Hi, we need a new product: a screwdriving workstation with a six-axis cobot on a cabinet with wheels. It's for small assembly shops that change jobs every few weeks and can't justify a fixed line. Two people should be able to roll it to the next job. The first job is a plate with 28 M4 collar studs (7 mm hexagon, 10 mm collar), 7 by 4 on a 28 x 24 mm grid. The operator starts each stud by hand and the machine runs it down the last three turns. It needs at least 1.5 N m and no more than 4 seconds a stud, and it must never press on a stud harder than 40 N. Later they'll want it to hold loose studs too.

The arm has to carry 10 kg at its flange and reach 1.2 m from its own base axis, because some work will sit on a conveyor alongside. The flange must be ISO 9409-1-50-4-M6 so that customers can fit their own tools. They wipe the arm down, so IP54 for that. The work should lie between 750 and 950 mm above the floor. Parked, with everything that hangs on it, the station has to fit in 1.3 x 1.3 m and stay under 300 kg. It must not tip with the arm stretched out. Customers have a single-phase 230 V socket and shop air at 0.6 MPa, and I'd like about 600 W in normal work. People work right beside it, so there should be a stop button in reach from every side.

We expect to sell 200 a year. I want it built for under €18,000, so please no tooling that 200 a year can't pay back. How it's made and who makes it is up to you.

# The design

## What the work asks of the arm

Worst case is 10 kg at the flange with the arm straight out and the wrist bent so that both its lengths count: 647 + 600.5 + √(102.5² + 94²) = 1,387 mm from the shoulder axis. I estimate the moving masses as 13 kg at 0.32 m, 4.2 kg at 1.0 m and 4 kg at 1.3 m.

| Joint | Static need | Continuous / peak |
|---|---|---|
| J1 | acceleration only | 280 / 459 N m |
| J2 | 9.81 × (4.2 + 4.2 + 5.2 + 13.9) = 270 N m | 280 / 459 N m |
| J3 | about 113 N m | 120 / 217 N m |
| J4 to J6 | at most about 16 N m | 31 / 70 N m |

Continuous torque is motor torque through the gear at 70%: 3.4 × 120 × 0.7 = 286 N m at J2, taken as 280.

Tipping is worst over the rear feet, 187 mm behind the arm's axis. The stretched arm and load pull with about 22 kg m. The cabinet, about 208 kg at 0.40 m, resists with 83 kg m.

## Where things go, and what loses

| Choice | Taken | Alternative | Why it loses |
|---|---|---|---|
| Arm position | 255 mm behind the middle | in the middle | With the driver forward over the tray's centre, the flange would be 183 mm from J1. The links' side offsets alone add up to 201 mm |
| Joint sizes | three | one | Big motors, gears and bearings in the wrist alone add 10 kg at 1.25 m, or 123 N m. J2 would need about 390 N m |
| Table | 8 mm, with a 30 mm plate under the arm | 20 mm all over | 157 kg instead of 63 + 16 kg takes the station past 300 kg |
| Pressing the socket on | feed axis and spring | the arm presses | J2's peak is 459 / 1.35 = 340 N even 1.35 m out |
| Tool cables | outside, in a conduit | through the joints | Two 6 mm cables and a 6 mm hose don't pass a 10.5 mm wrist bore |
| Frame | bolted extrusion | welded tube | Needs a welding jig and straightening, against the cost aim |

## A table that holds an arm

The 8 mm top alone would flex under 459 N m. The arm's four M10 bolts pass through it into a 300 × 220 × 30 mm steel plate, hung between two 40 × 80 cross members. When the arm pulls along the circle's diagonal, the worst-placed bolt takes 720 / 0.185 = 3.9 kN as J2's brake slips, against about 25 kN of preload.

Work lies 845 mm up: 815 mm table, 20 mm posts, and the tray's 10 mm floor. Levelling casters lift the wheels off the floor before the arm works.

## Joints that come apart from outside

Each joint is a cartridge of frameless motor, strain wave gear and crossed roller bearing in a thin cast shell. Screws stand in one face and enter keyholes in the next. A twist seats them, a thin spanner tightens them through the gap, and two radial screws bar the way back. At the shoulder, twelve M5 at about 7 kN, on a 66 mm radius with friction 0.15, hold 830 N m against 459 at peak and 720 when the brake slips. At the elbow, ten M4 at about 4.3 kN on 48.5 mm hold only 310 against its brake's 3 × 120 = 360 N m: that wheel must slip sooner or the coupling grip harder.

A sprung bolt drops into a star wheel when power goes. At J2 the wheel slips at 6 N m, or 720 N m at the output, 2.7 times the static load.

The 110 × 4 upper arm tube sees 15 MPa at its bored ends under J2's peak, the 76 × 3 forearm 21 MPa under J3's. Slipping brakes raise that to 24 and 35 MPa, and the pin holes to about 105, against a yield of 240 MPa. They are sized for stiffness.

Rubber bands close the coupling gaps, and foam gaskets seal the caps.

## A driver that pushes through a spring

The driver stands 182 mm beside J6. In line below the flange, its 660 mm length would lift the wrist that far above the work.

A 40 mm feed moves it on a linear guide. A 2 mm ball screw at 1,800 rpm gives 60 mm/s. Slide and spring need under 50 N of the 150 N available. The bit floats 42 mm on a 7 to 27 N spring, more than it is fed, so the feed never drives it solid onto a stud. The driver controller turns the driver only while the feed stands still.

The arm itself could still press the nozzle onto a hand with those 340 N, and with more nearer its base. As people work right beside it, its controller and joint boards must have safety-rated force and speed limits, checked by measuring force and pressure under the nozzle's 0.8 mm rim; slower moves may cost some of the 4 s a stud. This need is still missed. To be worked out are how each joint measures torque and speed in two independent ways, how either one cuts the power, and how low the limits must lie.

The 12 mm nozzle leaves 13 mm to the next collar on the 24 mm pitch. Vacuum drawn through it is meant to hold a loose stud.

## Pieces and processes at 200 a year

| Pieces | Material | Process, and what it asks |
|---|---|---|
| Posts, rails, cross members | 6063-T6 | extruded, sawn, drilled; one section along each bar |
| Table; backing plate | S235 | laser cut, drilled; sawn bar, drilled |
| Panels, doors | DC01, 1.5 mm | laser cut, folded; notches at corners. The louvred panel is turret punched |
| Joint housings | A356 | investment cast; seats and couplings milled |
| Elbow bend | A356 | sand cast round one core |
| Base, link fittings, gear and motor cases | 6061-T6 | turned, drilled; keyholes and slots milled |
| Output flanges, rear plates | 7075-T6 | turned, milled |
| Rotor shafts; brake wheels | 42CrMo4; C45 | turned, milled, ground; wheels hardened |
| Caps | ABS | moulded, with draft; 1,200 a year from three moulds |
| Head plates | 6061-T6 | milled from flat bar |
| Shroud | 5052-H32 | laser cut, folded, welded |
| Nose, nozzle; bit holder | 303; 42CrMo4 | turned; sawn, broached, ground |

Motors, gears, bearings, brake solenoids, encoders, driver, guide, ball screw, controllers, pendant, air unit and casters are bought.

## Wires through ten couplings

A 48 V pair and a CAN pair run through the hollow shafts from board to board. Tool cables and vacuum hose hang in a loop behind the head and are clamped on both sides of J6, so no pull reaches the plugs. The 230 V inlet feeds a 10 A breaker, and air is regulated to 0.5 MPa. Five stop buttons share the controller's three stop inputs: front and left are in series on one, right and rear on another, and the pendant has the third.

## Building and servicing it

Posts and lower rails come first, then floor, electrics, upper rails with the plate under the arm, panels and table. The base is bolted down and the arm twisted on from there outward, each bus led through before its cap closes. The head is built on the bench, screwed to the flange, and its shroud lowered over it. Doors and two service covers open the cabinet. A joint comes off with its cap open and its bus disconnected, its band rolled aside, lock screws out and coupling screws eased.

## Check against the brief

| Target | Verdict |
|---|---|
| 10 kg at the flange | Not shown. With the load centred at the flange: 270 of 280 N m at J2, 113 of 120 at J3. The margins are thin: masses are estimates, and a load centred 100 mm beyond the flange takes J3 to about 121. The moving parts must be weighed, and the arm made lighter or J2 and J3 stronger. The 4.5 kg head leaves 5.5 kg |
| 1.2 m reach | Met: 1.35 m to the flange axis |
| ISO 9409-1-50-4-M6 | Pattern met: four M6 on a 50 mm circle, 63 mm face, 31.5 mm recess. The pin hole, drawn at 6.04 mm, must become 6 H7 |
| 1.5 N m | Met: 2 N m driver |
| 4 s a stud | To be tested; feed and run-down take about 1.5 s, plus tightening and arm moves |
| 40 N on a stud | Missed until the arm's force limits keep the nozzle under 40 N too, then to be tested; the spring gives at most 27 N. The feed stops before the driver turns at all, as a stud that jams on its way down brings full torque too: with the feed still moving, the cross pin's friction in its slots would add about 0.15 × 2 N m / 7 mm = 43 N. With the feed at rest, friction can only hold the bit back, and the spring alone follows the stud. A socket that first stands on top of the hexagon is pushed in by 6.4 mm, which takes 7 + 20 × 6.4 / 42 = 10 N. The arm could still press the nozzle onto a misplaced stud with far more than 40 N |
| Hold loose studs | To be tested |
| Work at 750 to 950 mm | Met: 845 mm |
| 1.3 × 1.3 m | Met: about 1.07 × 1.17 m with casters, pendant and its cable |
| Under 300 kg | Met: about 250 kg |
| Two people can roll it | To be tested; at 3% rolling resistance it takes about 75 N |
| No tipping | Met statically, about four to one; hard stops to be tested |
| IP54 arm | To be tested |
| 230 V; 0.6 MPa air | Met: about 7 A through the 10 A breaker; the air unit takes up to 0.85 MPa |
| 600 W | To be tested |
| Stop in reach from every side | Met: each side has a fixed button, at most 370 mm from its middle. With buttons on the left and rear only, front and right would rely on the pendant or a reach round the corner. The front one sits above the doors, which are 480 mm high: 520 mm doors would leave a 47.5 mm strip for its 60 mm collar |
| People right beside it | Missed until the arm has its force and speed limits |
| €18,000, with tooling that pays back | Not costed; parts, labour and the tooling's share must be priced first. Extrusion, folded sheet, three shared joint sizes and near-shape castings serve it |

Still open:

- J1 to J3 at full continuous torque exceed their gears' 10,000 hour rating, though not the limit for mean torque. Their life in real work cycles has to be worked out; if it's short, they need larger gears or lower torque.
- The 25 A supply can't run both shoulder motors at full load together. The controller must share out the current, or the supply must grow.
- The arm has no hard stops. From the working position the head meets the wrist at about −95° and +118° of J6, so J6's soft limits must be set to −85° and +108° from there before anyone jogs it. The model still allows 175° each way on every axis; it needs hard stops or safety-rated limits.
- At the ends of wrist travel the conduit bends to about 41 mm radius against a usual 99 mm. Work cycles should stay away from there until the loop is reshaped or the wrist's travel cut.

I haven't yet worked the arm's force and speed limits into the model that follows. I won't release it for building until they are in and the points above are closed.

design.py (build123d, millimetres) builds the pieces and their assembly, and ends with product, the parts list, where each made piece names the folder of its shop programs. Its other words: bodies: what moves as one, the first standing still; joins: how the copies of a body hold; joints: a tree, each at 0 in the pose drawn; stops: copies that meet at the end of a range; couples: gears, screws, belts and cables; springs: their two ends; order: each copy with the way it comes from, and how far; show: about six seconds of the product at work; yearly: how many are made in a year; spec: the ratings, loads, sizes and flows of such a product; drives: what moves each axis; tools: tool points with their payload; harnesses: wires and cables with their ends, holds and runs, cut to length. Part 1 of 6:

FILE: design.py
"""Screwdriving workstation: a six-axis 10 kg cobot with a shrouded driver head on a castered cabinet."""

import math
from functools import cache
from types import SimpleNamespace

from build123d import *


# Metric screws: pitch, clearance hole, cap head, hexagon key, spanner
PITCH = {2: 0.4, 3: 0.5, 4: 0.7, 5: 0.8, 6: 1, 8: 1.25, 10: 1.5, 12: 1.75}
CLEAR = {2: 2.4, 3: 3.4, 4: 4.5, 5: 5.5, 6: 6.6, 8: 9, 10: 11}
HEAD = {2: 3.8, 3: 5.5, 4: 7, 5: 8.5, 6: 10, 8: 13, 10: 16}
KEY = {2: 1.5, 3: 2.5, 4: 3, 5: 4, 6: 5, 8: 6, 10: 8}
SPANNER = {3: 5.5, 4: 7, 5: 8, 12: 19}
WASHER = {3: (7, 0.5), 4: (9, 0.8), 5: (10, 1)}  # diameter, thickness
BUTTON = {3: 5.7, 4: 7.6, 5: 9.5, 6: 10.5}
SUNK = 2.24  # ISO 10642 head, in diameters
CLINCH = {3: (4.2, 6.3, 1.5), 4: (5.4, 7.9, 2), 5: (6.4, 8.7, 2)}  # self-clinching nuts: hole, body, height
LEAD_IN = 0.5

# Cabinet frame
HALF = 500
PROFILE = 40
POST, POST_R, POST_L = 80, 50, 700
SLOT = [(4.1, 0), (4.1, 4.3), (10, 4.3), (10, 7.5), (5.2, 12.3)]  # slot 8: half width, depth
SLOT_LIP = SLOT[1][1]
CORE_BORE, POST_THREAD = 6.8, 22
POST_CORES = [(20, 60), (60, 20), (60, 60)]  # from the outer corner
RAIL_L = 2 * (HALF - POST)
RAIL_LINE = HALF - PROFILE / 2
INSIDE = HALF - PROFILE
BARREL_D, BARREL_IN, BARREL_DEEP = 12, 18, 31
ANCHOR_D, ANCHOR_NOTCH, ANCHOR_DRAW = 6.5, 3, 0.6
POST_HOLE_AT, POST_HOLE_D = (42, 30), 6
CASTER_H, CASTER_IN, CASTER_TRAIL = 99, 42, 44
CASTER_TURNS = [-55, -8, 165, 120]  # swivel of each caster, from the front left round by the right
WHEEL_D, WHEEL_W = 63, 30
FOOT_PLATE, FOOT_PLATE_T = 100, 8
CASTER_STEM, FOOT_X = 20, -16
FRAME_LOW = CASTER_H + FOOT_PLATE_T
FRAME_HIGH = FRAME_LOW + POST_L
RAIL_HEIGHTS = [FRAME_LOW + PROFILE / 2, FRAME_HIGH - PROFILE / 2]
TABLE_T = 8
TABLE_TOP = FRAME_HIGH + TABLE_T
ARM_Y = 255
BACKING = (300, 220, 30)
BACKING_BOLTS, BACKING_HOLE = [-120, 0, 120], 8.5
GLANDS = [(-135, 432), (-70, 432)]  # arm cable, tool cables
GLAND_HOLE = 20.5  # for M20 glands
FLOOR_T = 3

# Panels and doors
SHEET = 1.5
PANEL_W, PANEL_H, PANEL_DEEP, PANEL_SET = RAIL_L - 1, POST_L - 2 * PROFILE, 30, 1  # panels and floor are folded to +0 / -0.5
PANEL_SCREWS = [-300, 300]
DOOR_W, DOOR_H, DOOR_DEEP, DOOR_GAP = 370, 480, 18, 2.5  # low enough for a stop button above them
DOOR_X = (DOOR_W + DOOR_GAP) / 2
HINGE, HINGE_T, HINGE_PITCH, HINGE_UP = 50, 6, 30, 142
HINGE_X = DOOR_W + DOOR_GAP
LOCK_X, LOCK_PLATE, LOCK_CUT, LOCK_PITCH = 52, (27, 88), (20, 64), 76
KEY_Y, KEY_D = -24, 8
LOCK_DEEP, CAM_W, CAM_T, CAM_LAP, CAM_SQUARE, CAM_Z = 16, 18, 3, 14, 7, -DOOR_DEEP - 0.3
BOLT_X, BOLT_IN, BOLT_D, BOLT_THROW, BOLT_KNOB = 30, 10.5, 8, 16, -24  # shoot bolts of the right door
LEDGE_W, LEDGE_DEEP, LEDGE_DROP = 300, 55, 8
CATCH_X, CATCH_PITCH, CATCH_IN = 100, 30, 36
AIR_AT, AIR_RECESS = (140, -85), (280, 300, 75)
AIR_UNIT_AT, AIR_UNIT_OUT, AIR_SPACING, AIR_SCREWS = (3, 15), 41, 64, [(32, -35), (32, 35)]
AIR_OUTLET, AIR_HOSE_AT = (AIR_SPACING + 43, 18), (AIR_SPACING + 43, 46)  # the elbow's mouth; where its hose goes through the recess
HOSE_D, HOSE_HOLE = 6, 9
SWITCH_AT, SWITCH_RECESS = (-264, 183), (72, 72, 30)
FAN_AT, FAN_HOLE, FAN_PITCH = (356, 231), 76, 71.5  # 80 mm fan
LOUVRE, LOUVRE_X, LOUVRE_TOP, LOUVRE_PITCH, LOUVRES = (80, 14, 5), 360, 140, 50, 9
INLET_AT, INLET_CUT, INLET_PITCH = (-60, -250), (28, 48), 40  # IEC 60320 C14 with a main switch, on the rear panel
HATCH_AT, HATCH, HATCH_LAP = (0, 120), (600, 280), 20  # service openings of the rear and left panels
STOP_AT, REAR_STOP_AT = (370, 250), (-370, 250)  # beside the front left and the rear right corner
FRONT_STOP_AT, RIGHT_STOP_AT = (-370, 276), (-130, 250)  # above the left door, and near the middle of the right panel
STOP_HOLE, STOP_TRAVEL = 22.3, 4  # IEC 60947-5-1 D22

# Teach pendant: it and its coiled cable hang on two hooks on the rear top rail
PENDANT, PENDANT_HANDLE, PENDANT_BAR = (355, 235, 36), (120, 30), 18
PENDANT_SCREEN, PENDANT_SCREEN_X, SCREEN_ROOM = (246, 185), -38, 1.5  # 12 inch
PENDANT_KEYS_X, PENDANT_STOP_Y, PENDANT_KEYS_Y, PENDANT_SLEEVE_L = 132, 70, (0, -40, -80), 30
HOOK_W, HOOK_T, HOOK_DROP, HOOK_DEEP, HOOK_LIP, HOOK_PITCH = 60, 2, 32, 40, 16, 36
PENDANT_HOOK_X, CABLE_HOOK_X, PENDANT_OUT, PENDANT_PLUG_L = -130, 230, 25, 64

# Electrics in the cabinet
BACK_PANEL, BACK_PANEL_Z, BACK_PANEL_SCREWS = (910, 350, 2), 430, (2 * (HALF - 60), 280)
CONTROLLER, CONTROLLER_AT, CONTROLLER_SCREWS = (390, 370, 265), (-150, 0), (410, 300)
DRIVER_BOX, DRIVER_BOX_AT, DRIVER_BOX_SCREWS = (200, 180, 80), (-260, 0), (216, 140)
DIN_L, DIN_AT, DIN_SCREWS = 340, (180, 0), [(-160, 0), (160, 0)]  # EN 60715 rail, 35 x 7.5
BREAKER_X, TERMINALS_X, SUPPLY_X = -110, -10, 100
EJECTOR, EJECTOR_AT, EJECTOR_SCREWS = (90, 40, 28), (320, 135), [(0, -26), (0, 26)]
EJECTOR_INLET, EJECTOR_PORTS, PORT_L = (30, 0), [(10, 14), (-10, 14)], 8  # air on its front; vacuum and the M8 socket on its left end
EARTH_AT, MAINS_CLIP_AT = (260, -120), (BREAKER_X + 5, -160, 7)
PENDANT_AT = (160, -250)  # on the rear panel
STUD_FLANGE, LUG_T, STRAP_X, STRAP_Y, STRAP_IN = 0.8, 1, -200, -282, 80
DOOR_STUD_AT, JAMB_STUD_AT, REAR_STUD_AT, FLOOR_STUD_AT, TABLE_STUD_AT = (335, 100), (396, -100), (-150, -250), (200, 380), (260, 432)

# Tray
TRAY, TRAY_AT, TRAY_RIM, TRAY_POCKET = (256, 176, 18), (-10, -365), 9, 8
TRAY_POSTS, TRAY_POST_D, TRAY_POST_H = (242, 162), 10, 20
STUD_PITCH, STUDS, STUD_COLLAR, STUD_THREAD = (28, 24), (7, 4), 1.5, 7
STARTED, STARTED_TURNS = (3, 25), 3  # these studs still stand three turns out

# Arm: distances between the axes, and the pose, from the arm pointing straight up
SHOULDER_HEIGHT, SHOULDER_OFFSET = 163, 197
UPPER_ARM, ELBOW_OFFSET = 647, 123.5
FOREARM, WRIST_OFFSET = 600.5, 127.8
WRIST_LENGTH, FLANGE_OFFSET = 102.5, 94
POSE = [21, 4, -153, -57, 11, -21]
TRAVEL = 175  # each way, on every axis

# What all joints share
CAP_SLANT, CAP_WALL, CAP_BEAD, CAP_BOSS = 15, 2.5, 3, 5.5
CAP_STEP, CAP_FACET, CAP_FACET_Y = (4, 0.8), 10, 22  # on the small caps: the step round the top, and the slope and start of the two facets
GASKET_T, GASKET_FITTED, GASKET_W = 2, 1.4, 2.5
CAP_LIP_H, CAP_LIP_T, CAP_PLAY, REBATE_DEEP, POST_RIB_W, CAP_STUD = 4, 1.3, 0.2, 3, 6.5, 6
CREASE_SLANT = 16
BAND_SEAT, BAND_PROUD, BAND_STRETCH, SEAM_RING_W = 1.5, 0.8, 1.018, 3
CAP_RIB_PITCH, CAP_GROOVE = 10, (5, 0.8)
PILOT_H = 2
POST_ANGLES, BOARD_POST, BOARD_T = (60, 180, 300), 15, 1.6
BOARD_DOWEL, BOARD_DOWEL_IN = (3, 24), 6.5
PAD_T, PAD_FITTED, HEAT_SLAB_T, HEAT_FOOT_T, HEAT_FOOT_L = 1, 0.8, 6, 4, 16
SHIM_T, WAVE_T, WAVE_FREE, END_FLOAT, BEARING_LIP = 0.2, 0.3, 0.55, 0.05, 1.5  # behind the rotor's rear bearing; the shim is picked to give that float
RACE_PLAY = 0.02
BRAKE_ANGLE, LEAD_ANGLE, READER_ANGLE = 120, 240, 315
BRAKE_STROKE, BRAKE_GAP, BRAKE_ARMS, BRAKE_ARM_L, BRAKE_ARM_W = 3, 0.5, 4, 4, 4
BRAKE_WHEEL_T, BRAKE_HUB_L, SLIP_RING_T, SLIP_RING_W = 3, 1.9, 0.5, 4
READER_L, READER_H, ENCODER_T, ENCODER_CLEAR, CARRIER_T, SHAFT_FLAT = 8, 2.5, 2, 0.4, 2.3, 0.6
TAIL_W, TUBE_SEAL_W, CUP_PILOT, FLANGE_DOWEL_IN = 4, 3, 3, 8
GROMMETS = {"Heavy": (6, 9), "Light": (4.4, 7), "Flange": (2.9, 7)}  # for each size of bus: bore, hole in the board
GROMMET_LIP = 1
SLIP, PRESS, RING_GRIP, RING_SLIDE = 0.04, 0.03, 0.01, 0.01  # on the diameter; bearing rings are fast in N7, and slide in H6 or on g6


def coupling_size(**sizes):
    """A keyhole coupling. twist: degrees from keyhole to seat; lock_m, lock_l: its two lock screws."""
    s = SimpleNamespace(**sizes)
    s.keyhole = WASHER[s.coupling_m][0] + 0.5
    s.rim_r = s.face_r - BAND_SEAT
    s.neck_r = s.coupling_r - s.keyhole / 2 - 0.5
    s.lock_thread = s.lock_l + 1 + 2 * PITCH[s.lock_m]
    return s


def joint_size(**sizes):
    """A joint module. Heights run from the housing's output edge toward the cap; the side branch points along +x."""
    s = coupling_size(**sizes)
    s.case_r = s.bore_r - 0.3
    s.spline_top = s.roller_w + s.cup_l
    s.spline_z = s.spline_top - s.spline_w
    s.case_top = s.spline_top - PILOT_H
    s.wall_z = s.spline_top + s.ring_m + 0.5
    s.ledge_z = s.wall_z + 3
    s.ledge_top = s.ledge_z + s.ledge_t
    s.front_bearing_z = s.wall_z + s.seal_w
    s.wall_top = s.front_bearing_z + s.ball_w
    s.stator_z = s.wall_top + 1.5
    s.motor_top = s.stator_z + s.stator_l + 3
    s.rear_bearing_z = s.motor_top - PILOT_H
    s.plate_top = s.rear_bearing_z + s.ball_w + 1.5
    s.wheel_z = s.plate_top + 0.5
    s.wheel_bore = s.ball_bore + 2 * SLIP_RING_T
    s.bolt_z = s.plate_top + s.bolt_d / 2 + 0.2
    s.guide_r = s.wheel_r + BRAKE_GAP + s.guide_l
    s.guide_w = s.bolt_d + 6
    s.carrier_z = s.wheel_z + BRAKE_WHEEL_T + 0.1
    s.tail_z = s.carrier_z + CARRIER_T
    s.ring_z = s.tail_z + TAIL_W
    s.ring_top = s.ring_z + ENCODER_T
    s.board_z = s.plate_top + BOARD_POST
    s.board_top = s.board_z + BOARD_T
    s.top = s.board_top + s.headroom + CAP_BOSS
    s.rib_top = s.top - CAP_BOSS - s.cap_post
    s.cap_post_r = s.bore_r - 3
    s.rebate_r = s.barrel_r - GASKET_W
    s.shim_z = s.rear_bearing_z + s.ball_w
    s.washer = (s.ball_d - 2 * BEARING_LIP, s.ball_d - 0.2)
    s.post_r = (s.stator_d + s.motor_d) / 4
    s.lead_r = s.stator_d / 2 - s.lead_hole / 2 - 2
    s.tube_z = -s.gap
    s.journal_d = s.tube_d - RING_SLIDE
    s.cup_bore = s.tube_d + 4
    s.hub_d = s.ball_bore - 1
    s.seat_d = s.ball_bore + 0.008  # k5
    s.carrier_bore = s.tail_d - 2
    s.register_d = s.tail_d + 2
    return s


# Inside sizes of the three modules
# rated is what the motor gives at full speed through a gear of 70%, within the gear's limit for mean torque; peak is the gear's for starts and stops
SHOULDER = joint_size(
    name="Shoulder", barrel_r=74.5, face_r=74, bore_r=70, out=88, seam=148, blend=8, ribbed=True, ledge_t=7, ledge_r=62, ledge_m=6, ledge_l=30, ledge_screws=12, window=26,
    gap=11, rim=6, pilot_r=58, coupling_r=66, coupling_m=5, couplings=12, coupling_l=20, thread_l=14.5, twist=11, lock_m=4, lock_l=12,
    roller_bore=36, roller_d=120, roller_w=15, roller_pitch=80, outer_r=52.5, outer_l=20, ring_m=5, ring_screws=8, inner_r=24, inner_m=6, inner_l=30, inner_dowel_l=32,
    gear=32, ratio=120, cup_d=82, cup_l=40, boss_t=9, spline_d=110, spline_w=14, spline_r=50, spline_l=25, spline_screws=16, spline_dowel_l=24,
    stator_d=94, stator_bore=56, stator_l=54, motor_d=108, lead_hole=10, ball="6805", ball_bore=25, ball_d=37, ball_w=7, ball_split=28.8, seal_d=32, seal_w=4,
    tube_d=17, tube_bore=15, tail="6703", tail_d=23, tube_seal_d=23, wheel_r=24, bolt_d=5, guide_l=7, solenoid=(20, 16, 13), slip=6,
    board_r=58, side_r=57.5, tube_bus="Heavy", side_bus="Heavy", tube_power_y=32, side_power_x=25, motor_plug=(-24, -2), headroom=25,
    cap_post=55, dowel_angles=(0, 225), waves=8, preload=65, heat_x=(-49, -8), heat_y=(4, 20), heat_screw_x=(-40, -30), heat_cove=6.2,
    rated=280, peak=459, speed=150, motor="3.4 N m at 3000 rpm, 1070 W", amps=24.5, grams=dict(outer=660, inner=430, spline=420, cup=230, cam=240, stator=1500, rotor=540, solenoid=24, bolt=4))
ELBOW = joint_size(
    name="Elbow", barrel_r=57.5, face_r=56, bore_r=52, out=62, seam=108, blend=6, ribbed=True, ledge_t=6, ledge_r=46.5, ledge_m=4, ledge_l=25, ledge_screws=12, window=20,
    gap=9, rim=5, pilot_r=42, coupling_r=48.5, coupling_m=4, couplings=10, coupling_l=16, thread_l=11.5, twist=12.5, lock_m=3, lock_l=12,
    roller_bore=28, roller_d=95, roller_w=15, roller_pitch=62, outer_r=41.5, outer_l=20, ring_m=4, ring_screws=8, inner_r=20, inner_m=5, inner_l=25, inner_dowel_l=30,
    gear=25, ratio=120, cup_d=64, cup_l=32, boss_t=7, spline_d=85, spline_w=10, spline_r=37.5, spline_l=20, spline_screws=16, spline_dowel_l=18,
    stator_d=70, stator_bore=42, stator_l=28, motor_d=82, lead_hole=9, ball="6805", ball_bore=25, ball_d=37, ball_w=7, ball_split=28.8, seal_d=32, seal_w=4,
    tube_d=17, tube_bore=15, tail="6703", tail_d=23, tube_seal_d=23, wheel_r=19, bolt_d=4, guide_l=5, solenoid=(15, 11, 10), slip=3,
    board_r=47, side_r=45.5, tube_bus="Light", side_bus="Heavy", tube_power_y=23, side_power_x=18, motor_plug=(-19, -1), headroom=18,
    cap_post=50, dowel_angles=(5, 220), waves=8, preload=65, heat_x=(-36, -8), heat_y=(4, 16), heat_screw_x=(-30.5, -23.5), heat_cove=4.2,
    rated=120, peak=217, speed=150, motor="1.5 N m at 3000 rpm, 470 W", amps=11, grams=dict(outer=440, inner=260, spline=180, cup=115, cam=125, stator=465, rotor=130, solenoid=10, bolt=2))
WRIST = joint_size(
    name="Wrist", barrel_r=42, face_r=41, bore_r=37.5, out=52, seam=86, blend=4, ribbed=False, ledge_t=5, ledge_r=34, ledge_m=3, ledge_l=20, ledge_screws=12, window=18,
    gap=7, rim=3.5, pilot_r=29, coupling_r=34.5, coupling_m=3, couplings=8, coupling_l=10, thread_l=10, twist=13, lock_m=2, lock_l=10,
    roller_bore=20, roller_d=70, roller_w=12, roller_pitch=43, outer_r=28.5, outer_l=16, ring_m=3, ring_screws=6, inner_r=14, inner_m=3, inner_l=20, inner_dowel_l=24,
    gear=17, ratio=100, cup_d=44, cup_l=24, boss_t=5, spline_d=60, spline_w=6.5, spline_r=26.5, spline_l=12, spline_screws=12, spline_dowel_l=12,
    stator_d=50, stator_bore=30, stator_l=18, motor_d=60, lead_hole=7, ball="6803", ball_bore=17, ball_d=26, ball_w=5, ball_split=19.9, seal_d=23, seal_w=3,
    tube_d=12, tube_bore=10.5, tail="6701", tail_d=18, tube_seal_d=16, wheel_r=14.5, bolt_d=4, guide_l=3, solenoid=(15, 11, 10), slip=0.8,
    board_r=35, side_r=32.8, tube_bus="Light", side_bus="Light", tube_power_y=22, side_power_x=11, motor_plug=(-14, -1.5), headroom=13,
    cap_post=35, dowel_angles=(0, 215), waves=5, preload=30,
    rated=31, peak=70, speed=180, motor="0.46 N m at 3000 rpm, 145 W", amps=3.6, grams=dict(outer=190, inner=100, spline=65, cup=40, cam=45, stator=145, rotor=43, solenoid=10, bolt=1.8))
INNER_PLACES = 12  # round the flexspline's boss; the first takes a diamond pin, the others screws
COOLED = (SHOULDER, ELBOW)  # their bridges lose 14 and 7 W; a wrist's loses under 1 W

# The forearm's root has the wrist's outline but carries the elbow's moment
FOREARM_ROOT = coupling_size(name="Forearm root", face_r=WRIST.face_r, gap=10, rim=5, pilot_r=26, coupling_r=33, coupling_m=5, couplings=8, coupling_l=16, thread_l=11.5,
                             twist=20, lock_m=3, lock_l=12)

# Links
BASE_D, BASE_T, BASE_CIRCLE, BASE_DOWEL = 220, 18, 185, 8
BASE_SLOT = 10  # the rear dowel stands in a radial slot
BASE_H = SHOULDER_HEIGHT - SHOULDER.out - SHOULDER.gap
SOCKET_Z, SOCKET_X, SOCKET_BLOCK_W, SOCKET_HOLE, SOCKET_PITCH, PLUG_L = 36, 96, 46, 20, 27, 66
SOCKET_BLOCK_SCREWS = [(81, -17), (81, 17)]
BASE_LEDGE_R, BASE_LEDGE_T, BASE_EARTH_AT = 44, 10, (-51, 0)  # the earth screw inside the base
SHOULDER_BRANCH = SHOULDER_OFFSET - SHOULDER.out - SHOULDER.gap
ELBOW_BRANCH = 67
WRIST_BRANCH = WRIST_OFFSET - WRIST.out - WRIST.gap
HAND_BRANCH = WRIST_LENGTH - WRIST.out - WRIST.gap
BEND_DROP, BEND_REACH, BEND_LIP = ELBOW_OFFSET - ELBOW.out - ELBOW.gap, 62, 3
UPPER_L = UPPER_ARM - SHOULDER_BRANCH - ELBOW_BRANCH
FORE_L = FOREARM - BEND_REACH - WRIST_BRANCH
UPPER_TUBE, FORE_TUBE = (110, 4), (76, 3)  # diameter, wall
FLARE, COLLAR = 20, 6  # how far an end fitting shows beyond its band
SPIGOT_L, SPIGOT_WALL, BOND, TUBE_SKIM = 30, 4, 0.1, 0.5
LINK_PIN, LINK_PIN_IN, LINK_CLIP_IN, LINK_CLIP_H = (4, 8), 15, 18, 12
UPPER_TUBE_L = UPPER_L - SHOULDER.gap - FLARE - ELBOW.gap - COLLAR
FORE_TUBE_L = FORE_L - FOREARM_ROOT.gap - WRIST.gap - 2 * COLLAR
TOOL_FLANGE_L = FLANGE_OFFSET - WRIST.out - WRIST.gap
TOOL_FACE, TOOL_CIRCLE, TOOL_RECESS, TOOL_DOWEL = 63, 50, 31.5, 6  # ISO 9409-1-50-4-M6
TOOL_FLOOR, TOOL_BOARD_Z, TOOL_BOARD_R, TOOL_BOARD_SCREW_R, TOOL_SOCKET_Z = 12, 14, 27, 23.5, 26
TOOL_SEAM = (24, 0.8, 0.4)  # height, width, depth

# The tool cables' conduit, NW 23. It is held on the last joint's housing too, so that one loop follows J4 and J5, and another J6
SHOULDER_TIE_Z, UPPER_TIE_Z, FORE_TIE_Z, CONDUIT_D = -12, 239, 233, 28.5
UPPER_TIE_TURN, UPPER_TIE_LEAN, FORE_TIE_TURN, FORE_TIE_LEAN = 55, 25, -11, -55  # where the conduit lies round its link, and how it leans from the link's axis
TIE_HEADS = (60, 205, 135)  # where each tie's head stands round its link
HOLDER_D, HOLDER_L, HOLDER_FOOT, HOLDER_THREAD = 36, 20, 22, 7  # the conduit clamp
WRIST_HOLDER_AT, WRIST_HOLDER_LEAN, WRIST_STAY_T, STAY_W = (14, 38, 144), -35, 2, 24
STAY_BOSSES, STAY_BOSS_D, STAY_SEAT, STAY_THREAD = [(0, 60), (0, 76)], 9, 50, 7  # on the last joint's housing
HEAD_HOLDER_AT, HEAD_HOLDER_RISE, HEAD_STAY_T, HEAD_STAY_SCREWS = (-155, 345), 5, 3, [(-25, 195), (-25, 230)]

# Head: origin on the tool flange, z up the last axis, the driver toward -y
HOOD_W, HOOD_FRONT_W = 86, 56
HOOD_REAR, HOOD_STEP, HOOD_CORNER, HOOD_FRONT = -67, -153, -215, -248
HOOD_LOW, HOOD_LEDGE, HOOD_TOP, HOOD_BROW, HOOD_CHIN = -57, 247, 309, 289, 16
HOOD_NOTCH = (-159, -17.5)
HOOD_SEAM = -180
HOOD_SCREWS = [(-150, 114), (-150, -20)]
HOOD_HOLES = [(-122, 3), (-122, -24), (-139, -52), (-124, -52), (-82, -52)]
HOOD_PORT, HOOD_PORT_D, HOOD_WINDOW, HOOD_WINDOW_Z = (-109, 21), 22, (16, 24), 80  # over the rims of their blanking plugs
BLANK_RIM, BLANK_T, BLANK_L, BLANK_BARB = 1.5, 1, 7, 0.4
HOOD_SLOT, HOOD_SLOT_AT = (3, 12), (-72, -8)
CHIN_Z, CHIN_LOW, CHIN_SCREWS = 20, -12, [(-29, 5), (29, 5)]
REAR_VENTS = SimpleNamespace(y=-108, top=224, pitch=14.8, count=13, length=34, width=4)
FRONT_VENTS = SimpleNamespace(y=-198, top=152, pitch=9.8, count=15, length=22, width=4)
HEAD_W, HOOD_PLAY = HOOD_W - 2 * SHEET, 0.5
SPINDLE_Y, FEED_Y, FEED_STROKE, FLOAT = -182, -93, 40, 42
DRIVE_D, DRIVER_TOP, FEED_TOP, TIP_Z = 42, 503, 380, -157
PLATE_BACK, PLATE_T, PLATE_TOP = -144, 12, 243
PLATE_FRONT = PLATE_BACK - PLATE_T
FOOT_SCREWS = [(x, z) for x in (-26, 26) for z in (-35, -51)]
FOOT_DOWELS, FOOT_DOWEL = [(x, -43) for x in (-30, 30)], (4, 28)
PLATE_WINDOWS = [((0, -2), (36, 94)), ((-20, 107), (18, 94)), ((20, 107), (18, 94))]  # middle, size
NOSE_W, NOSE_DEEP, NOSE_CHAMFER, NOSE_TOP, NOSE_LOW = 28, 30, 4, -23, -80
FOOT_W, FOOT_T, FOOT_LOW, FOOT_BLEND = 72, 15, -62, 6.5
FOOT_SEAT = PLATE_FRONT - 7  # under the heads of its screws
NOSE_D, NUT_TOP, NUT_D, NUT_L = 18, -103, 30, 17
NOZZLE_D, NOZZLE_COLLAR, NOZZLE_NECK = 12, (24, 22), -135  # the collar tapers down to the neck
GUARD_T, GUARD_SCREWS = 3, [(x, PLATE_FRONT - FOOT_T / 2) for x in (-18, 18)]
GUARD_HOLES, GUARD_HOLE_D = [(x * side, SPINDLE_Y + y) for side in (-1, 1) for x, y in ((8, -23), (22, -4))], 9
GUIDE_LOW, GUIDE_L, GUIDE_SCREWS, GUIDE_H, BLOCK_Z, BLOCK_PITCH = 52, 110, range(57, 158, 25), 13, 122, 20  # MGN12H
GUIDE_W, BLOCK_W, BLOCK_THREAD, GROOVE = 12, 27, 3.5, 1  # rail, block and clamp are located in grooves
GROOVE_PLAY = 0.3  # each is pushed against its groove's left wall while it is screwed down
SLIDE_W, SLIDE_T, SLIDE_LOW = 34, 7, 80
GUIDE_Y = PLATE_BACK - GROOVE
SLIDE_Y = GUIDE_Y + GUIDE_H
CLAMP_LOW, CLAMP_H, CLAMP_BORE, CLAMP_NECK, PINCH_Y = 203, 30, 32, BLOCK_W, SPINDLE_Y - 23
CLAMP_SCREWS = [(x, CLAMP_LOW + z) for x in (-9, 9) for z in (7, 23)]
NUT_ARM_T, NUT_ARM_SCREWS, BALL_NUT_SCREWS = 12, [(-9, SLIDE_LOW + 6), (9, SLIDE_LOW + 6)], [(-11.5, FEED_Y), (11.5, FEED_Y)]
MOUNT_LOW, MOUNT_T, MOUNT_SCREW_X, FEED_CIRCLE, FEED_LEAD = 160, 12, 29, 27, 2
SLEEVE_LOW, SLEEVE_TOP, SLEEVE_D, BIT_D, BIT_TOP, CROSS_PIN_Z, DRIVER_SHAFT_END, SET_SCREW_Z = 78, 198, 17, 10, 96, 88, 180, 190
DRIVER_SHAFT_D, CROSS_PIN_D, CROSS_PIN_L, PIN_SLOT, CLAMP_W, CLAMP_SLIT = 11, 4, 18, 4.6, 44, 2
SPRING_D, SPRING_WIRE, SPRING_FREE, SPRING_L = 10, 1, 100, DRIVER_SHAFT_END - BIT_TOP  # 7 to 27 N
ADAPTER_HEEL = 38
ADAPTER_FLOOR, ADAPTER_WALL, ADAPTER_PILOT = 8, 3, 4
SUPPORT_D, SUPPORT_L, SUPPORT_FLANGE, SUPPORT_CIRCLE, JOURNAL_D, JOURNAL_PITCH, LOCK_NUT_L = 22, 13, 7, 28, 6, 0.75, 5  # fixed-end unit FK6
SOCKET_FLATS, SOCKET_DEEP, SOCKET_PILOT = 7.1, 4.6, (7, 16)  # for a 7 mm hexagon
BIT_TIP = TIP_Z + FEED_STROKE - 3  # the socket waits inside the nozzle, and stands 3 mm out at full feed
BIT_SEAT, SHANK_FLATS, SHANK_L, HOLDER_PILOT, MAGNET = BIT_TIP + 20, 6.35, 9, 6.3, (6, 5)  # ISO 1173 C 6.3
NOSE_THREAD, NOSE_THREAD_L, NOSE_SHANK, NOSE_SCREW_Z, BUSH_D, BUSH_L = (15, 1), 16, 24, NOSE_LOW + 8, 12, 15
BIT_HOLDER_D = BIT_D - SLIP  # it runs in a sintered bush, ISO 2795, whose bore is H7 once it is pressed in
NOZZLE_BORE, NOZZLE_TOP, NOZZLE_SHOULDER, NOZZLE_RELIEF = 10.4, NUT_TOP + 12, NUT_TOP - NUT_L - 1, 2  # the air passes round the bit
VACUUM_Z, FITTING_D, FITTING_L, FITTING_THREAD = -43, 10, 18, 4  # the M5 port in the back of the nose holder
HOSE_IN, HOSE_DOWN = (-30, -80), (-28, -106)  # where the hose goes through the shroud's ledge and the adapter's floor
HOSE_MOUNT = (-34, PLATE_BACK + HOSE_D / 2 + 0.2, 94)
DRIVE_PLUG_L = 42

UP = (Align.CENTER, Align.CENTER, Align.MIN)
DOWN = (Align.CENTER, Align.CENTER, Align.MAX)


# ---------------------------------------------------------------- Sketches and features that many pieces use


def level(z):
    return Plane.XY.offset(z)


def underside(z):
    """Looks down, so its y is the piece's -y."""
    return Plane((0, 0, z), x_dir=(1, 0, 0), z_dir=(0, 0, -1))


def front(y):
    """Looks toward -y; its x and y are the piece's x and z."""
    return Plane.XZ.offset(-y)


def back(y):
    """Looks toward +y; its x and y are the piece's -x and z."""
    return Plane((0, y, 0), x_dir=(-1, 0, 0), z_dir=(0, 1, 0))


def polar(r, angle):
    return (r * math.cos(math.radians(angle)), r * math.sin(math.radians(angle)))


def circle_of(r, count, phase=0.5):
    return [polar(r, (k + phase) * 360 / count) for k in range(count)]


def corners_of(w, h, at=(0, 0)):
    return [(at[0] + x * w / 2, at[1] + y * h / 2) for x in (-1, 1) for y in (-1, 1)]


def outline(points, plane=Plane.XY):
    """A closed outline. A third number rounds that corner; a negative one chamfers it."""
    with BuildSketch(plane) as sketch:
        with BuildLine():
            ends = []
            for k, point in enumerate(points):
                corner, size = Vector(*point[:2]), point[2] if len(point) > 2 else 0
                a, b = ((Vector(*points[i % len(points)][:2]) - corner).normalized() for i in (k - 1, k + 1))
                reach = size / math.tan(math.radians(a.get_angle(b)) / 2) if size > 0 else -size
                ends.append((corner + a * reach, corner + b * reach))
                if size > 0:
                    TangentArc(*ends[-1], tangent=-a)
                elif size < 0:
                    Line(*ends[-1])
            for (_, start), (end, _) in zip(ends, ends[1:] + ends[:1]):
                if (end - start).length > 1e-6:
                    Line(start, end)
        make_face()
    return sketch.sketch


def half_section(points):
    """(radius, z) points of a turned piece."""
    return outline(points, Plane.XZ)


def folded(points, t, plane):
    """The section of a sheet that lies to the left of a line of points, bent to an inner radius of t."""
    line = [Vector(*p) for p in points]
    ways = [(b - a).normalized() for a, b in zip(line, line[1:])]
    near, far = [], []
    for p, a, b in zip(line, ways[:1] + ways, ways + ways[-1:]):
        q = p + Vector(-a.Y - b.Y, a.X + b.X) * (t / (1 + a.dot(b)))
        turn = a.cross(b).Z
        radii = (0, 0) if abs(turn) < 1e-6 else (2 * t, t) if turn > 0 else (t, 2 * t)
        near.append((p.X, p.Y, radii[0]))
        far.append((q.X, q.Y, radii[1]))
    return outline(near + far[::-1], plane)


def block(xs, ys, zs, mode=Mode.ADD):
    with Locations((sum(xs) / 2, sum(ys) / 2, sum(zs) / 2)):
        Box(*(abs(b - a) for a, b in (xs, ys, zs)), mode=mode)


def across(width):
    return (-width / 2, width / 2)


def boss(plane, points, d, height):
    with Locations(plane), Locations(*points):
        Cylinder(d / 2, height, align=UP)


def drill(plane, points, d, depth):
    with Locations(plane), Locations(*points):
        Cylinder(d / 2, depth, align=DOWN, mode=Mode.SUBTRACT)


def tap(plane, points, m, depth):
    """A blind thread, with the tap drill three pitches deeper."""
    drill(plane, points, m, depth)
    drill(plane, points, m - PITCH[m], depth + 3 * PITCH[m])


def counterbore(plane, points, m, sink, depth):
    drill(plane, points, CLEAR[m], depth)
    drill(plane, points, HEAD[m] + 1, sink)


def countersink(plane, points, m, depth):
    drill(plane, points, CLEAR[m], depth)
    with Locations(plane), Locations(*points):
        Cone(m / 2, SUNK * m / 2, (SUNK - 1) * m / 2, align=DOWN, mode=Mode.SUBTRACT)


def hexagon(flats, plane):
    with BuildSketch(plane) as sketch:
        RegularPolygon(flats / 2, 6, major_radius=False)
    return sketch.sketch


def rounded(w, h, r, plane, points=((0, 0),)):
    with BuildSketch(plane) as sketch:
        with Locations(*points):
            RectangleRounded(w, h, r)
    return sketch.sketch


CENTRE = [(0, 0)]


# ---------------------------------------------------------------- Standard parts


def make_ring(bore, d, length):
    with BuildPart() as ring:
        Cylinder(d / 2, length, align=UP)
        drill(level(length), CENTRE, bore, length)
    return ring.part


def make_dowel(d, length):
    with BuildPart() as pin:
        Cylinder(d / 2, length, align=UP)
        chamfer(pin.edges().filter_by(GeomType.CIRCLE), d / 10)
    return pin.part


def make_diamond_pin(d, length, shank):
    """Above its shank only two lands are left, toward +y and -y: beside a register it sets the angle, and leaves the centring to the register."""
    reach, land = d / 2, d / 10
    with BuildPart() as pin:
        add(make_dowel(d, length))
        for side in (-1, 1):
            relief = outline([(side * x, y) for x, y in ((land, reach), (0.8 * reach, 0), (land, -reach), (d, -reach), (d, reach))], level(shank))
            extrude(relief, length, dir=(0, 0, 1), mode=Mode.SUBTRACT)
    return pin.part


@cache
def make_cap_screw(m, length):
    with BuildPart() as screw:
        revolve(half_section([(0, -length), (m / 2, -length), (m / 2, 0), (HEAD[m] / 2, 0), (HEAD[m] / 2, m, -m / 10), (0, m)]))
        extrude(hexagon(KEY[m], level(m)), -m / 2, mode=Mode.SUBTRACT)
    return screw.part


@cache
def make_button_screw(m, length):
    r, h = BUTTON[m] / 2, 0.55 * m
    with BuildPart() as screw:
        revolve(half_section([(0, -length), (m / 2, -length), (m / 2, 0), (r, 0), (r, h / 4), (0.75 * r, 0.7 * h), (0.45 * r, h), (0, h)]))
        extrude(hexagon(0.6 * m, level(h)), -h / 2, mode=Mode.SUBTRACT)
    return screw.part


@cache
def make_sunk_screw(m, length):
    with BuildPart() as screw:
        revolve(half_section([(0, -length), (m / 2, -length), (m / 2, (1 - SUNK) * m / 2), (SUNK * m / 2, 0), (0, 0)]))
        extrude(hexagon(0.6 * m, level(0)), -0.4 * m, mode=Mode.SUBTRACT)
    return screw.part


def make_coupling_screw(s):
    m, (washer_d, washer_t) = s.coupling_m, WASHER[s.coupling_m]
    with BuildPart() as screw:
        Cylinder(m / 2, s.coupling_l - washer_t, align=DOWN)
        boss(level(0), CENTRE, washer_d, washer_t)
        extrude(hexagon(SPANNER[m], level(washer_t)), {3: 2, 4: 2.8, 5: 3.5}[m])
    return screw.part


def make_set_screw(m, length):
    with BuildPart() as screw:
        Cylinder(m / 2, length, align=DOWN)
        extrude(hexagon(m / 2, level(0)), -m / 2, mode=Mode.SUBTRACT)
    return screw.part


def make_clinch_nut(m):
    hole, body, height = CLINCH[m]
    with BuildPart() as nut:
        revolve(half_section([(m / 2, -0.9), (hole / 2, -0.9), (hole / 2, 0), (body / 2, 0), (body / 2, height), (m / 2, height)]))
    return nut.part


def make_weld_stud():
    """Its flange is masked for coating, so that the lug bears on bare metal."""
    with BuildPart() as stud:
        boss(level(0), CENTRE, 12, STUD_FLANGE)
        boss(level(0), CENTRE, 4, 10)
    return stud.part


def make_nut(m):
    height = {4: 3.2, 5: 4.7, 12: 10}[m]
    with BuildPart() as nut:
        extrude(hexagon(SPANNER[m], level(0)), height)
        drill(level(height), CENTRE, m, height)
    return nut.part


# ---------------------------------------------------------------- Cabinet frame


def t_slots(places):
    """Slot 8 at each (x, y, angle); at angle 0 it opens toward -y."""
    slot = outline([*SLOT, *[(-x, y) for x, y in SLOT[::-1]]])
    with BuildSketch() as slots:
        with Locations(*[Location((x, y), angle) for x, y, angle in places]):
            add(slot)
    return slots.sketch


def rail_section(cells):
    """40 x 40 or 40 x 80 profile; the first cell lies about the origin."""
    h, last = PROFILE / 2, (cells - 1) * PROFILE
    middles = [k * PROFILE for k in range(cells)]
    slots = t_slots([(-h, 0, -90), (last + h, 0, 90), *[(x, -h, 0) for x in middles], *[(x, h, 180) for x in middles]])
    with BuildSketch() as section:
        with Locations((last / 2, 0)):
            RectangleRounded(cells * PROFILE, PROFILE, 2)
            with GridLocations(last + 30, 30, 2, 2):
                RectangleRounded(5, 5, 1, mode=Mode.SUBTRACT)
            if cells == 2:
                RectangleRounded(14, 33, 2, mode=Mode.SUBTRACT)
                RectangleRounded(26, 14, 2, mode=Mode.SUBTRACT)
        add(slots, mode=Mode.SUBTRACT)
        with Locations(*[(x, 0) for x in middles]):
            Circle(CORE_BORE / 2, mode=Mode.SUBTRACT)
    return section.sketch


def post_section():
    """80 x 80 corner profile; the origin is its outer corner."""
    slots = t_slots([(60, 0, 0), (0, 60, -90), (POST, 20, 90), (POST, 60, 90), (20, POST, 180), (60, POST, 180)])
    side = [(47, 3), (47, 8.5), (52.5, 14), (52.5, 27.5), (66, 27.5), (71.5, 33), (77, 33), (77, 47), (71.5, 47), (66, 52.5)]
    hollow = outline([(3, 3, 44), *side, (52.5, 52.5), *[(y, x) for x, y in side[::-1]]])
    outer = outline([(0, 0, POST_R), (POST, 0, 2), (POST, POST, 2), (0, POST, 2)])
    with BuildSketch() as section:
        add(outer)
        add(slots, mode=Mode.SUBTRACT)
        add(hollow, mode=Mode.SUBTRACT)
        with Locations(*POST_CORES):
            Circle(CORE_BORE / 2, mode=Mode.SUBTRACT)
    return section.sketch


def make_corner_post():
    with BuildPart() as post:
        extrude(post_section(), POST_L, dir=(0, 0, 1))
        drill(level(POST_L), POST_CORES[:2], 8, POST_THREAD)
        drill(level(POST_THREAD), POST_CORES, 8, POST_THREAD)
        drill(front(0), [POST_HOLE_AT], POST_HOLE_D, 6)
    return post.part


def profile_bar(cells, length):
    with BuildPart() as bar:
        extrude(rail_section(cells), length / 2, both=True)
        drill(front(-PROFILE / 2), [(0, z) for z in across(length - 2 * BARREL_IN)], BARREL_D, BARREL_DEEP)
    return bar.part


def make_rail():
    return profile_bar(1, RAIL_L)


def make_cross_member():
    with BuildPart() as member:
        add(profile_bar(2, 2 * INSIDE))
        drill(front(-PROFILE / 2), [(0, z) for z in BACKING_BOLTS], BACKING_HOLE, PROFILE)
    return member.part


def make_anchor(turn=0):
    """Its head lies behind the lips of a slot, its shank in the core of the bar that butts there.
    The notch stands off the barrel's axis, so the screw's cone draws the anchor in."""
    floor, middle = ANCHOR_NOTCH - ANCHOR_D / 2, ANCHOR_DRAW - BARREL_IN
    with BuildPart() as anchor:
        with Locations(Pos(0, 0, SLOT_LIP) * Rot(0, 0, turn)):
            Box(8, 17, 3, align=UP)
        boss(underside(SLOT_LIP), CENTRE, ANCHOR_D, 32)
        extrude(outline([(floor, middle), (floor - 4, middle + 4), (floor - 4, middle - 4)], Plane.YZ), ANCHOR_D, both=True, mode=Mode.SUBTRACT)
    return anchor.part


def make_barrel_nut():
    with BuildPart() as nut:
        boss(front(7), CENTRE, BARREL_D - 0.04, 25)
        drill(level(BARREL_D), CENTRE, ANCHOR_D + 0.04, 2 * BARREL_D)
        drill(front(-18), CENTRE, 8, 18)
    return nut.part


def make_anchor_screw():
    """Its point is cut 0.5 short of the cone's apex, which is the origin."""
    with BuildPart() as screw:
        revolve(half_section([(0, 0.5), (0.5, 0.5), (4, 4), (4, 16.5), (0, 16.5)]))
        extrude(hexagon(4, level(16.5)), -5, mode=Mode.SUBTRACT)
    return screw.part


def make_t_nut():
    """The origin lies in the face of the profile."""
    side = [(3.9, -1), (3.9, -SLOT_LIP), (8, -SLOT_LIP), (8, -7), (5, -10)]
    with BuildPart() as nut:
        extrude(outline([*side, *[(-y, z) for y, z in side[::-1]]], Plane.YZ), 8, both=True)
        drill(level(0), CENTRE, 6, 10)
    return nut.part


def quartered(points):
    """The points, and their like on the other three sides of the cabinet."""
    return [p for x, y in points for p in ((x, y), (-y, x), (-x, -y), (y, -x))]


TABLE_CORNER_SCREWS = quartered([(x - HALF, y - HALF) for x, y in POST_CORES[:2]])
TABLE_EDGE_SCREWS = quartered([(0, -RAIL_LINE)])
BASE_BOLTS = circle_of(BASE_CIRCLE / 2, 4)
BASE_DOWELS = circle_of(BASE_CIRCLE / 2, 2)


def make_table():
    top = level(TABLE_T)
    with BuildPart() as table:
        extrude(rounded(2 * HALF, 2 * HALF, POST_R, level(0)), TABLE_T)
        countersink(top, TABLE_CORNER_SCREWS, 8, TABLE_T)
        countersink(top, TABLE_EDGE_SCREWS, 6, TABLE_T)
        drill(top, [(x, ARM_Y + y) for x, y in BASE_BOLTS], CLEAR[10], TABLE_T)
        drill(top, [(x, ARM_Y + y) for x, y in BASE_DOWELS], BASE_DOWEL - PRESS, TABLE_T)
        drill(top, corners_of(*TRAY_POSTS, TRAY_AT), 4, TABLE_T)
        drill(top, GLANDS, GLAND_HOLE, TABLE_T)
    return table.part


def make_backing_plate():
    w, d, t = BACKING
    with BuildPart() as plate:
        Box(w, d, t, align=DOWN)
        drill(level(0), BASE_BOLTS, 10, t)
        for edge in (front(-d / 2), back(d / 2)):
            tap(edge, [(x, -PROFILE / 2) for x in BACKING_BOLTS], 8, 18)
    return plate.part


def make_caster_plate():
    with BuildPart() as plate:
        extrude(outline([(0, 0, POST_R), (FOOT_PLATE, 0, 3), (FOOT_PLATE, FOOT_PLATE, 3), (0, FOOT_PLATE, 3)]), FOOT_PLATE_T, dir=(0, 0, 1))
        countersink(underside(0), [(x, -y) for x, y in POST_CORES], 8, FOOT_PLATE_T)
        drill(level(FOOT_PLATE_T), [(CASTER_IN, CASTER_IN)], 13, FOOT_PLATE_T)
    return plate.part


def make_caster_stem():
    """The parts of the levelling caster stand on the floor, the wheel toward +x."""
    with BuildPart() as stem:
        revolve(half_section([(0, 84), (10, 84), (10, 93), (31, 93), (31, CASTER_H), (6, CASTER_H), (6, CASTER_H + CASTER_STEM), (0, CASTER_H + CASTER_STEM)]))
    return stem.part


def make_caster_body():
    axle = (CASTER_TRAIL, WHEEL_D / 2)
    with BuildPart() as body:
        revolve(half_section([(0, 20), (37, 20, 3), (39, 42), (35, 48), (35, 93, 4), (0, 93)]).moved(Pos(FOOT_X, 0, 0)), Axis((FOOT_X, 0, 0), (0, 0, 1)))
        extrude(outline([(0, 22), (56, 18, 10), (56, 76, 4), (30, 93), (0, 93)], Plane.XZ), 24, both=True)
        boss(front(29), [axle], 22, 58)
        drill(front(-WHEEL_W / 2 - 1), [axle], WHEEL_D + 6, WHEEL_W + 2)
        boss(front(31), [axle], 8, 62)
        drill(level(93), CENTRE, 20.1, 9)
        drill(level(80), [(FOOT_X, 0)], 50, 60)
        extrude(rounded(36, 28, 3, Plane.XZ, [(-18, 66)]), 45, both=True, mode=Mode.SUBTRACT)
    return body.part


def make_caster_wheel():
    with BuildPart() as wheel:
        boss(front(WHEEL_W / 2), [(CASTER_TRAIL, WHEEL_D / 2)], WHEEL_D, WHEEL_W)
        fillet(wheel.edges().filter_by(GeomType.CIRCLE), 6)
        boss(front(WHEEL_W / 2 + 0.8), [(CASTER_TRAIL, WHEEL_D / 2)], 20, WHEEL_W + 1.6)
        drill(front(-WHEEL_W), [(CASTER_TRAIL, WHEEL_D / 2)], 8.1, 2 * WHEEL_W)
    return wheel.part


def make_caster_foot():
    with BuildPart() as foot:
        revolve(half_section([(0, 10), (24, 10, 3), (24, 62), (6, 62), (6, 80), (0, 80)]))
    return foot.part


def make_caster_thumbwheel():
    with BuildPart() as wheel:
        boss(level(64), CENTRE, 48, 14)
        drill(level(78), circle_of(25, 12), 7, 14)
        drill(level(78), CENTRE, 12, 14)
    return wheel.part


def make_gland(bore):
    """M20 cable gland; the origin lies on the table."""
    with BuildPart() as gland:
        revolve(half_section([(0, -15), (10, -15), (10, 0), (11, 0), (11, 14, 4), (0, 14)]))
        extrude(hexagon(24, level(0)), 5)
        drill(level(14), CENTRE, bore, 29)
    return gland.part


def make_gland_nut(d=20):
    with BuildPart() as nut:
        extrude(hexagon(d + 6, level(0)), -5)
        drill(level(0), CENTRE, d, 5)
    return nut.part

# ---------------------------------------------------------------- Panels and doors: the outer face is z = 0, y is up


def pan(w, h, deep, t, notch=None):
    """A sheet with four flanges folded toward -z, and a relief notch at each corner."""
    notch = notch or 2 * t + 0.5
    with BuildPart() as sheet:
        for span, run, plane in ((w, h, Plane.XZ), (h, w, Plane.YZ)):
            extrude(folded([(span / 2, -deep), (span / 2, 0), (-span / 2, 0), (-span / 2, -deep)], t, plane), run / 2 - notch, both=True)
    return sheet.part


def side_panel():
    with BuildPart() as panel:
        add(pan(PANEL_W, PANEL_H, PANEL_DEEP, SHEET))
        drill(front(-PANEL_H / 2), [(x, PANEL_SET - PROFILE / 2) for x in PANEL_SCREWS], 7, PANEL_H)
    return panel.part


def window(at, w, h):
    block((at[0] - w / 2, at[0] + w / 2), (at[1] - h / 2, at[1] + h / 2), (-SHEET, 0), Mode.SUBTRACT)


INLET_SCREWS = [(INLET_AT[0] + x, INLET_AT[1]) for x in across(INLET_PITCH)]
FAN_SCREWS = corners_of(FAN_PITCH, FAN_PITCH, FAN_AT)
LOUVRE_PLACES = [(LOUVRE_X, LOUVRE_TOP - k * LOUVRE_PITCH) for k in range(LOUVRES)]
HINGE_ROWS = [y + dy for y in across(2 * HINGE_UP) for dy in across(HINGE_PITCH)]
HATCH_SCREWS = [(HATCH_AT[0] + x, HATCH_AT[1] + y) for x in (0, *across(HATCH[0] + HATCH_LAP)) for y in across(HATCH[1] + HATCH_LAP)]


def hatch():
    extrude(rounded(*HATCH, 10, level(0), [HATCH_AT]), -SHEET, mode=Mode.SUBTRACT)
    drill(level(0), HATCH_SCREWS, CLINCH[4][0], SHEET)


def make_service_cover():
    with BuildPart() as cover:
        extrude(rounded(HATCH[0] + 2 * HATCH_LAP, HATCH[1] + 2 * HATCH_LAP, 8, level(0), [HATCH_AT]), SHEET)
        drill(level(SHEET), HATCH_SCREWS, CLEAR[4], SHEET)
    return cover.part


def make_left_panel():
    with BuildPart() as panel:
        add(side_panel())
        hatch()
        drill(level(0), [STOP_AT], STOP_HOLE, SHEET)
    return panel.part


def make_rear_panel():
    with BuildPart() as panel:
        add(side_panel())
        hatch()
        window(INLET_AT, *INLET_CUT)
        drill(level(0), INLET_SCREWS, CLINCH[3][0], SHEET)
        drill(level(0), [PENDANT_AT], GLAND_HOLE, SHEET)
        drill(level(0), [REAR_STOP_AT], STOP_HOLE, SHEET)
    return panel.part


def louvre_hood():
    length, width, height = LOUVRE
    with BuildPart() as hood:
        extrude(outline([(-width / 2, 0), (width / 2, 0), (-width / 2, height)], Plane.YZ), length / 2, both=True)
        extrude(outline([(-length / 2, 0), (length / 2, 0), (length / 2 - height, height), (height - length / 2, height)], Plane.XZ), width, both=True, mode=Mode.INTERSECT)
        block(across(length), across(width), (-SHEET, 0))
    return hood.part


def make_right_panel():
    hood = louvre_hood()
    with BuildPart() as panel:
        add(side_panel())
        window(AIR_AT, *AIR_RECESS[:2])
        window(SWITCH_AT, *SWITCH_RECESS[:2])
        drill(level(0), [RIGHT_STOP_AT], STOP_HOLE, SHEET)
        drill(level(0), [FAN_AT], FAN_HOLE, SHEET)
        drill(level(0), FAN_SCREWS, CLEAR[4], SHEET)
        with Locations(*LOUVRE_PLACES):
            add(hood)
            with Locations((0, 0, -SHEET)):
                add(hood, mode=Mode.SUBTRACT)
    return panel.part


def make_door_surround():
    with BuildPart() as panel:
        add(side_panel())
        extrude(rounded(2 * DOOR_W + 3 * DOOR_GAP, DOOR_H + 2 * DOOR_GAP, 3, level(0)), -SHEET, mode=Mode.SUBTRACT)
        drill(level(0), [FRONT_STOP_AT], STOP_HOLE, SHEET)
        drill(level(0), [(x, y) for x in across(2 * HINGE_X + HINGE_PITCH) for y in HINGE_ROWS], CLEAR[5], SHEET)
    return panel.part


def make_door():
    """The hinges are on its +x side; the left door is the same piece upside down."""
    lock = LOCK_X - DOOR_X
    with BuildPart() as door:
        add(pan(DOOR_W, DOOR_H, DOOR_DEEP, SHEET))
        window((lock, 0), *LOCK_CUT)
        drill(level(0), [(lock, y) for y in across(LOCK_PITCH)], CLEAR[4], SHEET)
        drill(level(0), [(HINGE_X - HINGE_PITCH / 2 - DOOR_X, y) for y in HINGE_ROWS], CLEAR[5], SHEET)
        drill(front(-DOOR_H / 2), [(BOLT_X - DOOR_X, -BOLT_IN)], BOLT_D + 1, DOOR_H)
    return door.part


def recess(w, h, deep):
    """A box whose rim is welded behind a window; its back is z = 0."""
    return pan(w + 2 * SHEET, h + 2 * SHEET, deep, SHEET)


def make_air_recess():
    with BuildPart() as box:
        add(recess(*AIR_RECESS))
        drill(level(0), [(-AIR_UNIT_AT[0] - x, AIR_UNIT_AT[1] + y) for x, y in AIR_SCREWS], CLEAR[5], SHEET)
        drill(level(0), [(-AIR_UNIT_AT[0] - AIR_HOSE_AT[0], AIR_UNIT_AT[1] + AIR_HOSE_AT[1])], HOSE_HOLE, SHEET)
        drill(back(AIR_RECESS[1] / 2 + SHEET), [(-30, -55)], 14, SHEET)  # for the hose to a fixture
    return box.part


def make_square_recess():
    with BuildPart() as box:
        add(recess(*SWITCH_RECESS))
        drill(level(0), corners_of(36, 36), CLEAR[4], SHEET)
        drill(level(0), CENTRE, 9, SHEET)
    return box.part


CATCH_SCREWS = [(x + dx, -CATCH_IN) for x in across(2 * CATCH_X) for dx in across(CATCH_PITCH)]


def make_catch_ledge():
    """Spot welded behind the surround, below and above the doors; its shelf is y = 0, and keeps a shoot bolt."""
    with BuildPart() as ledge:
        extrude(folded([(0, -LEDGE_DEEP), (0, -SHEET), (-25, -SHEET)], SHEET, Plane.YZ), LEDGE_W / 2, both=True)
        drill(back(0), CATCH_SCREWS, CLINCH[3][0], SHEET)
        drill(back(0), [(x, -BOLT_IN) for x in across(2 * BOLT_X)], BOLT_D + 1, SHEET)
    return ledge.part


def make_magnetic_catch():
    with BuildPart() as catch:
        block(across(42), (0, 3), (-CATCH_IN - 8, -DOOR_DEEP - 4))
        block(across(20), (0, 24), (-CATCH_IN - 8, -DOOR_DEEP - 4))
        block(across(20), (LEDGE_DROP + 5, 24), (-CATCH_IN, -SHEET))
        drill(back(3), [(x, -CATCH_IN) for x in across(CATCH_PITCH)], CLEAR[3], 3)
    return catch.part
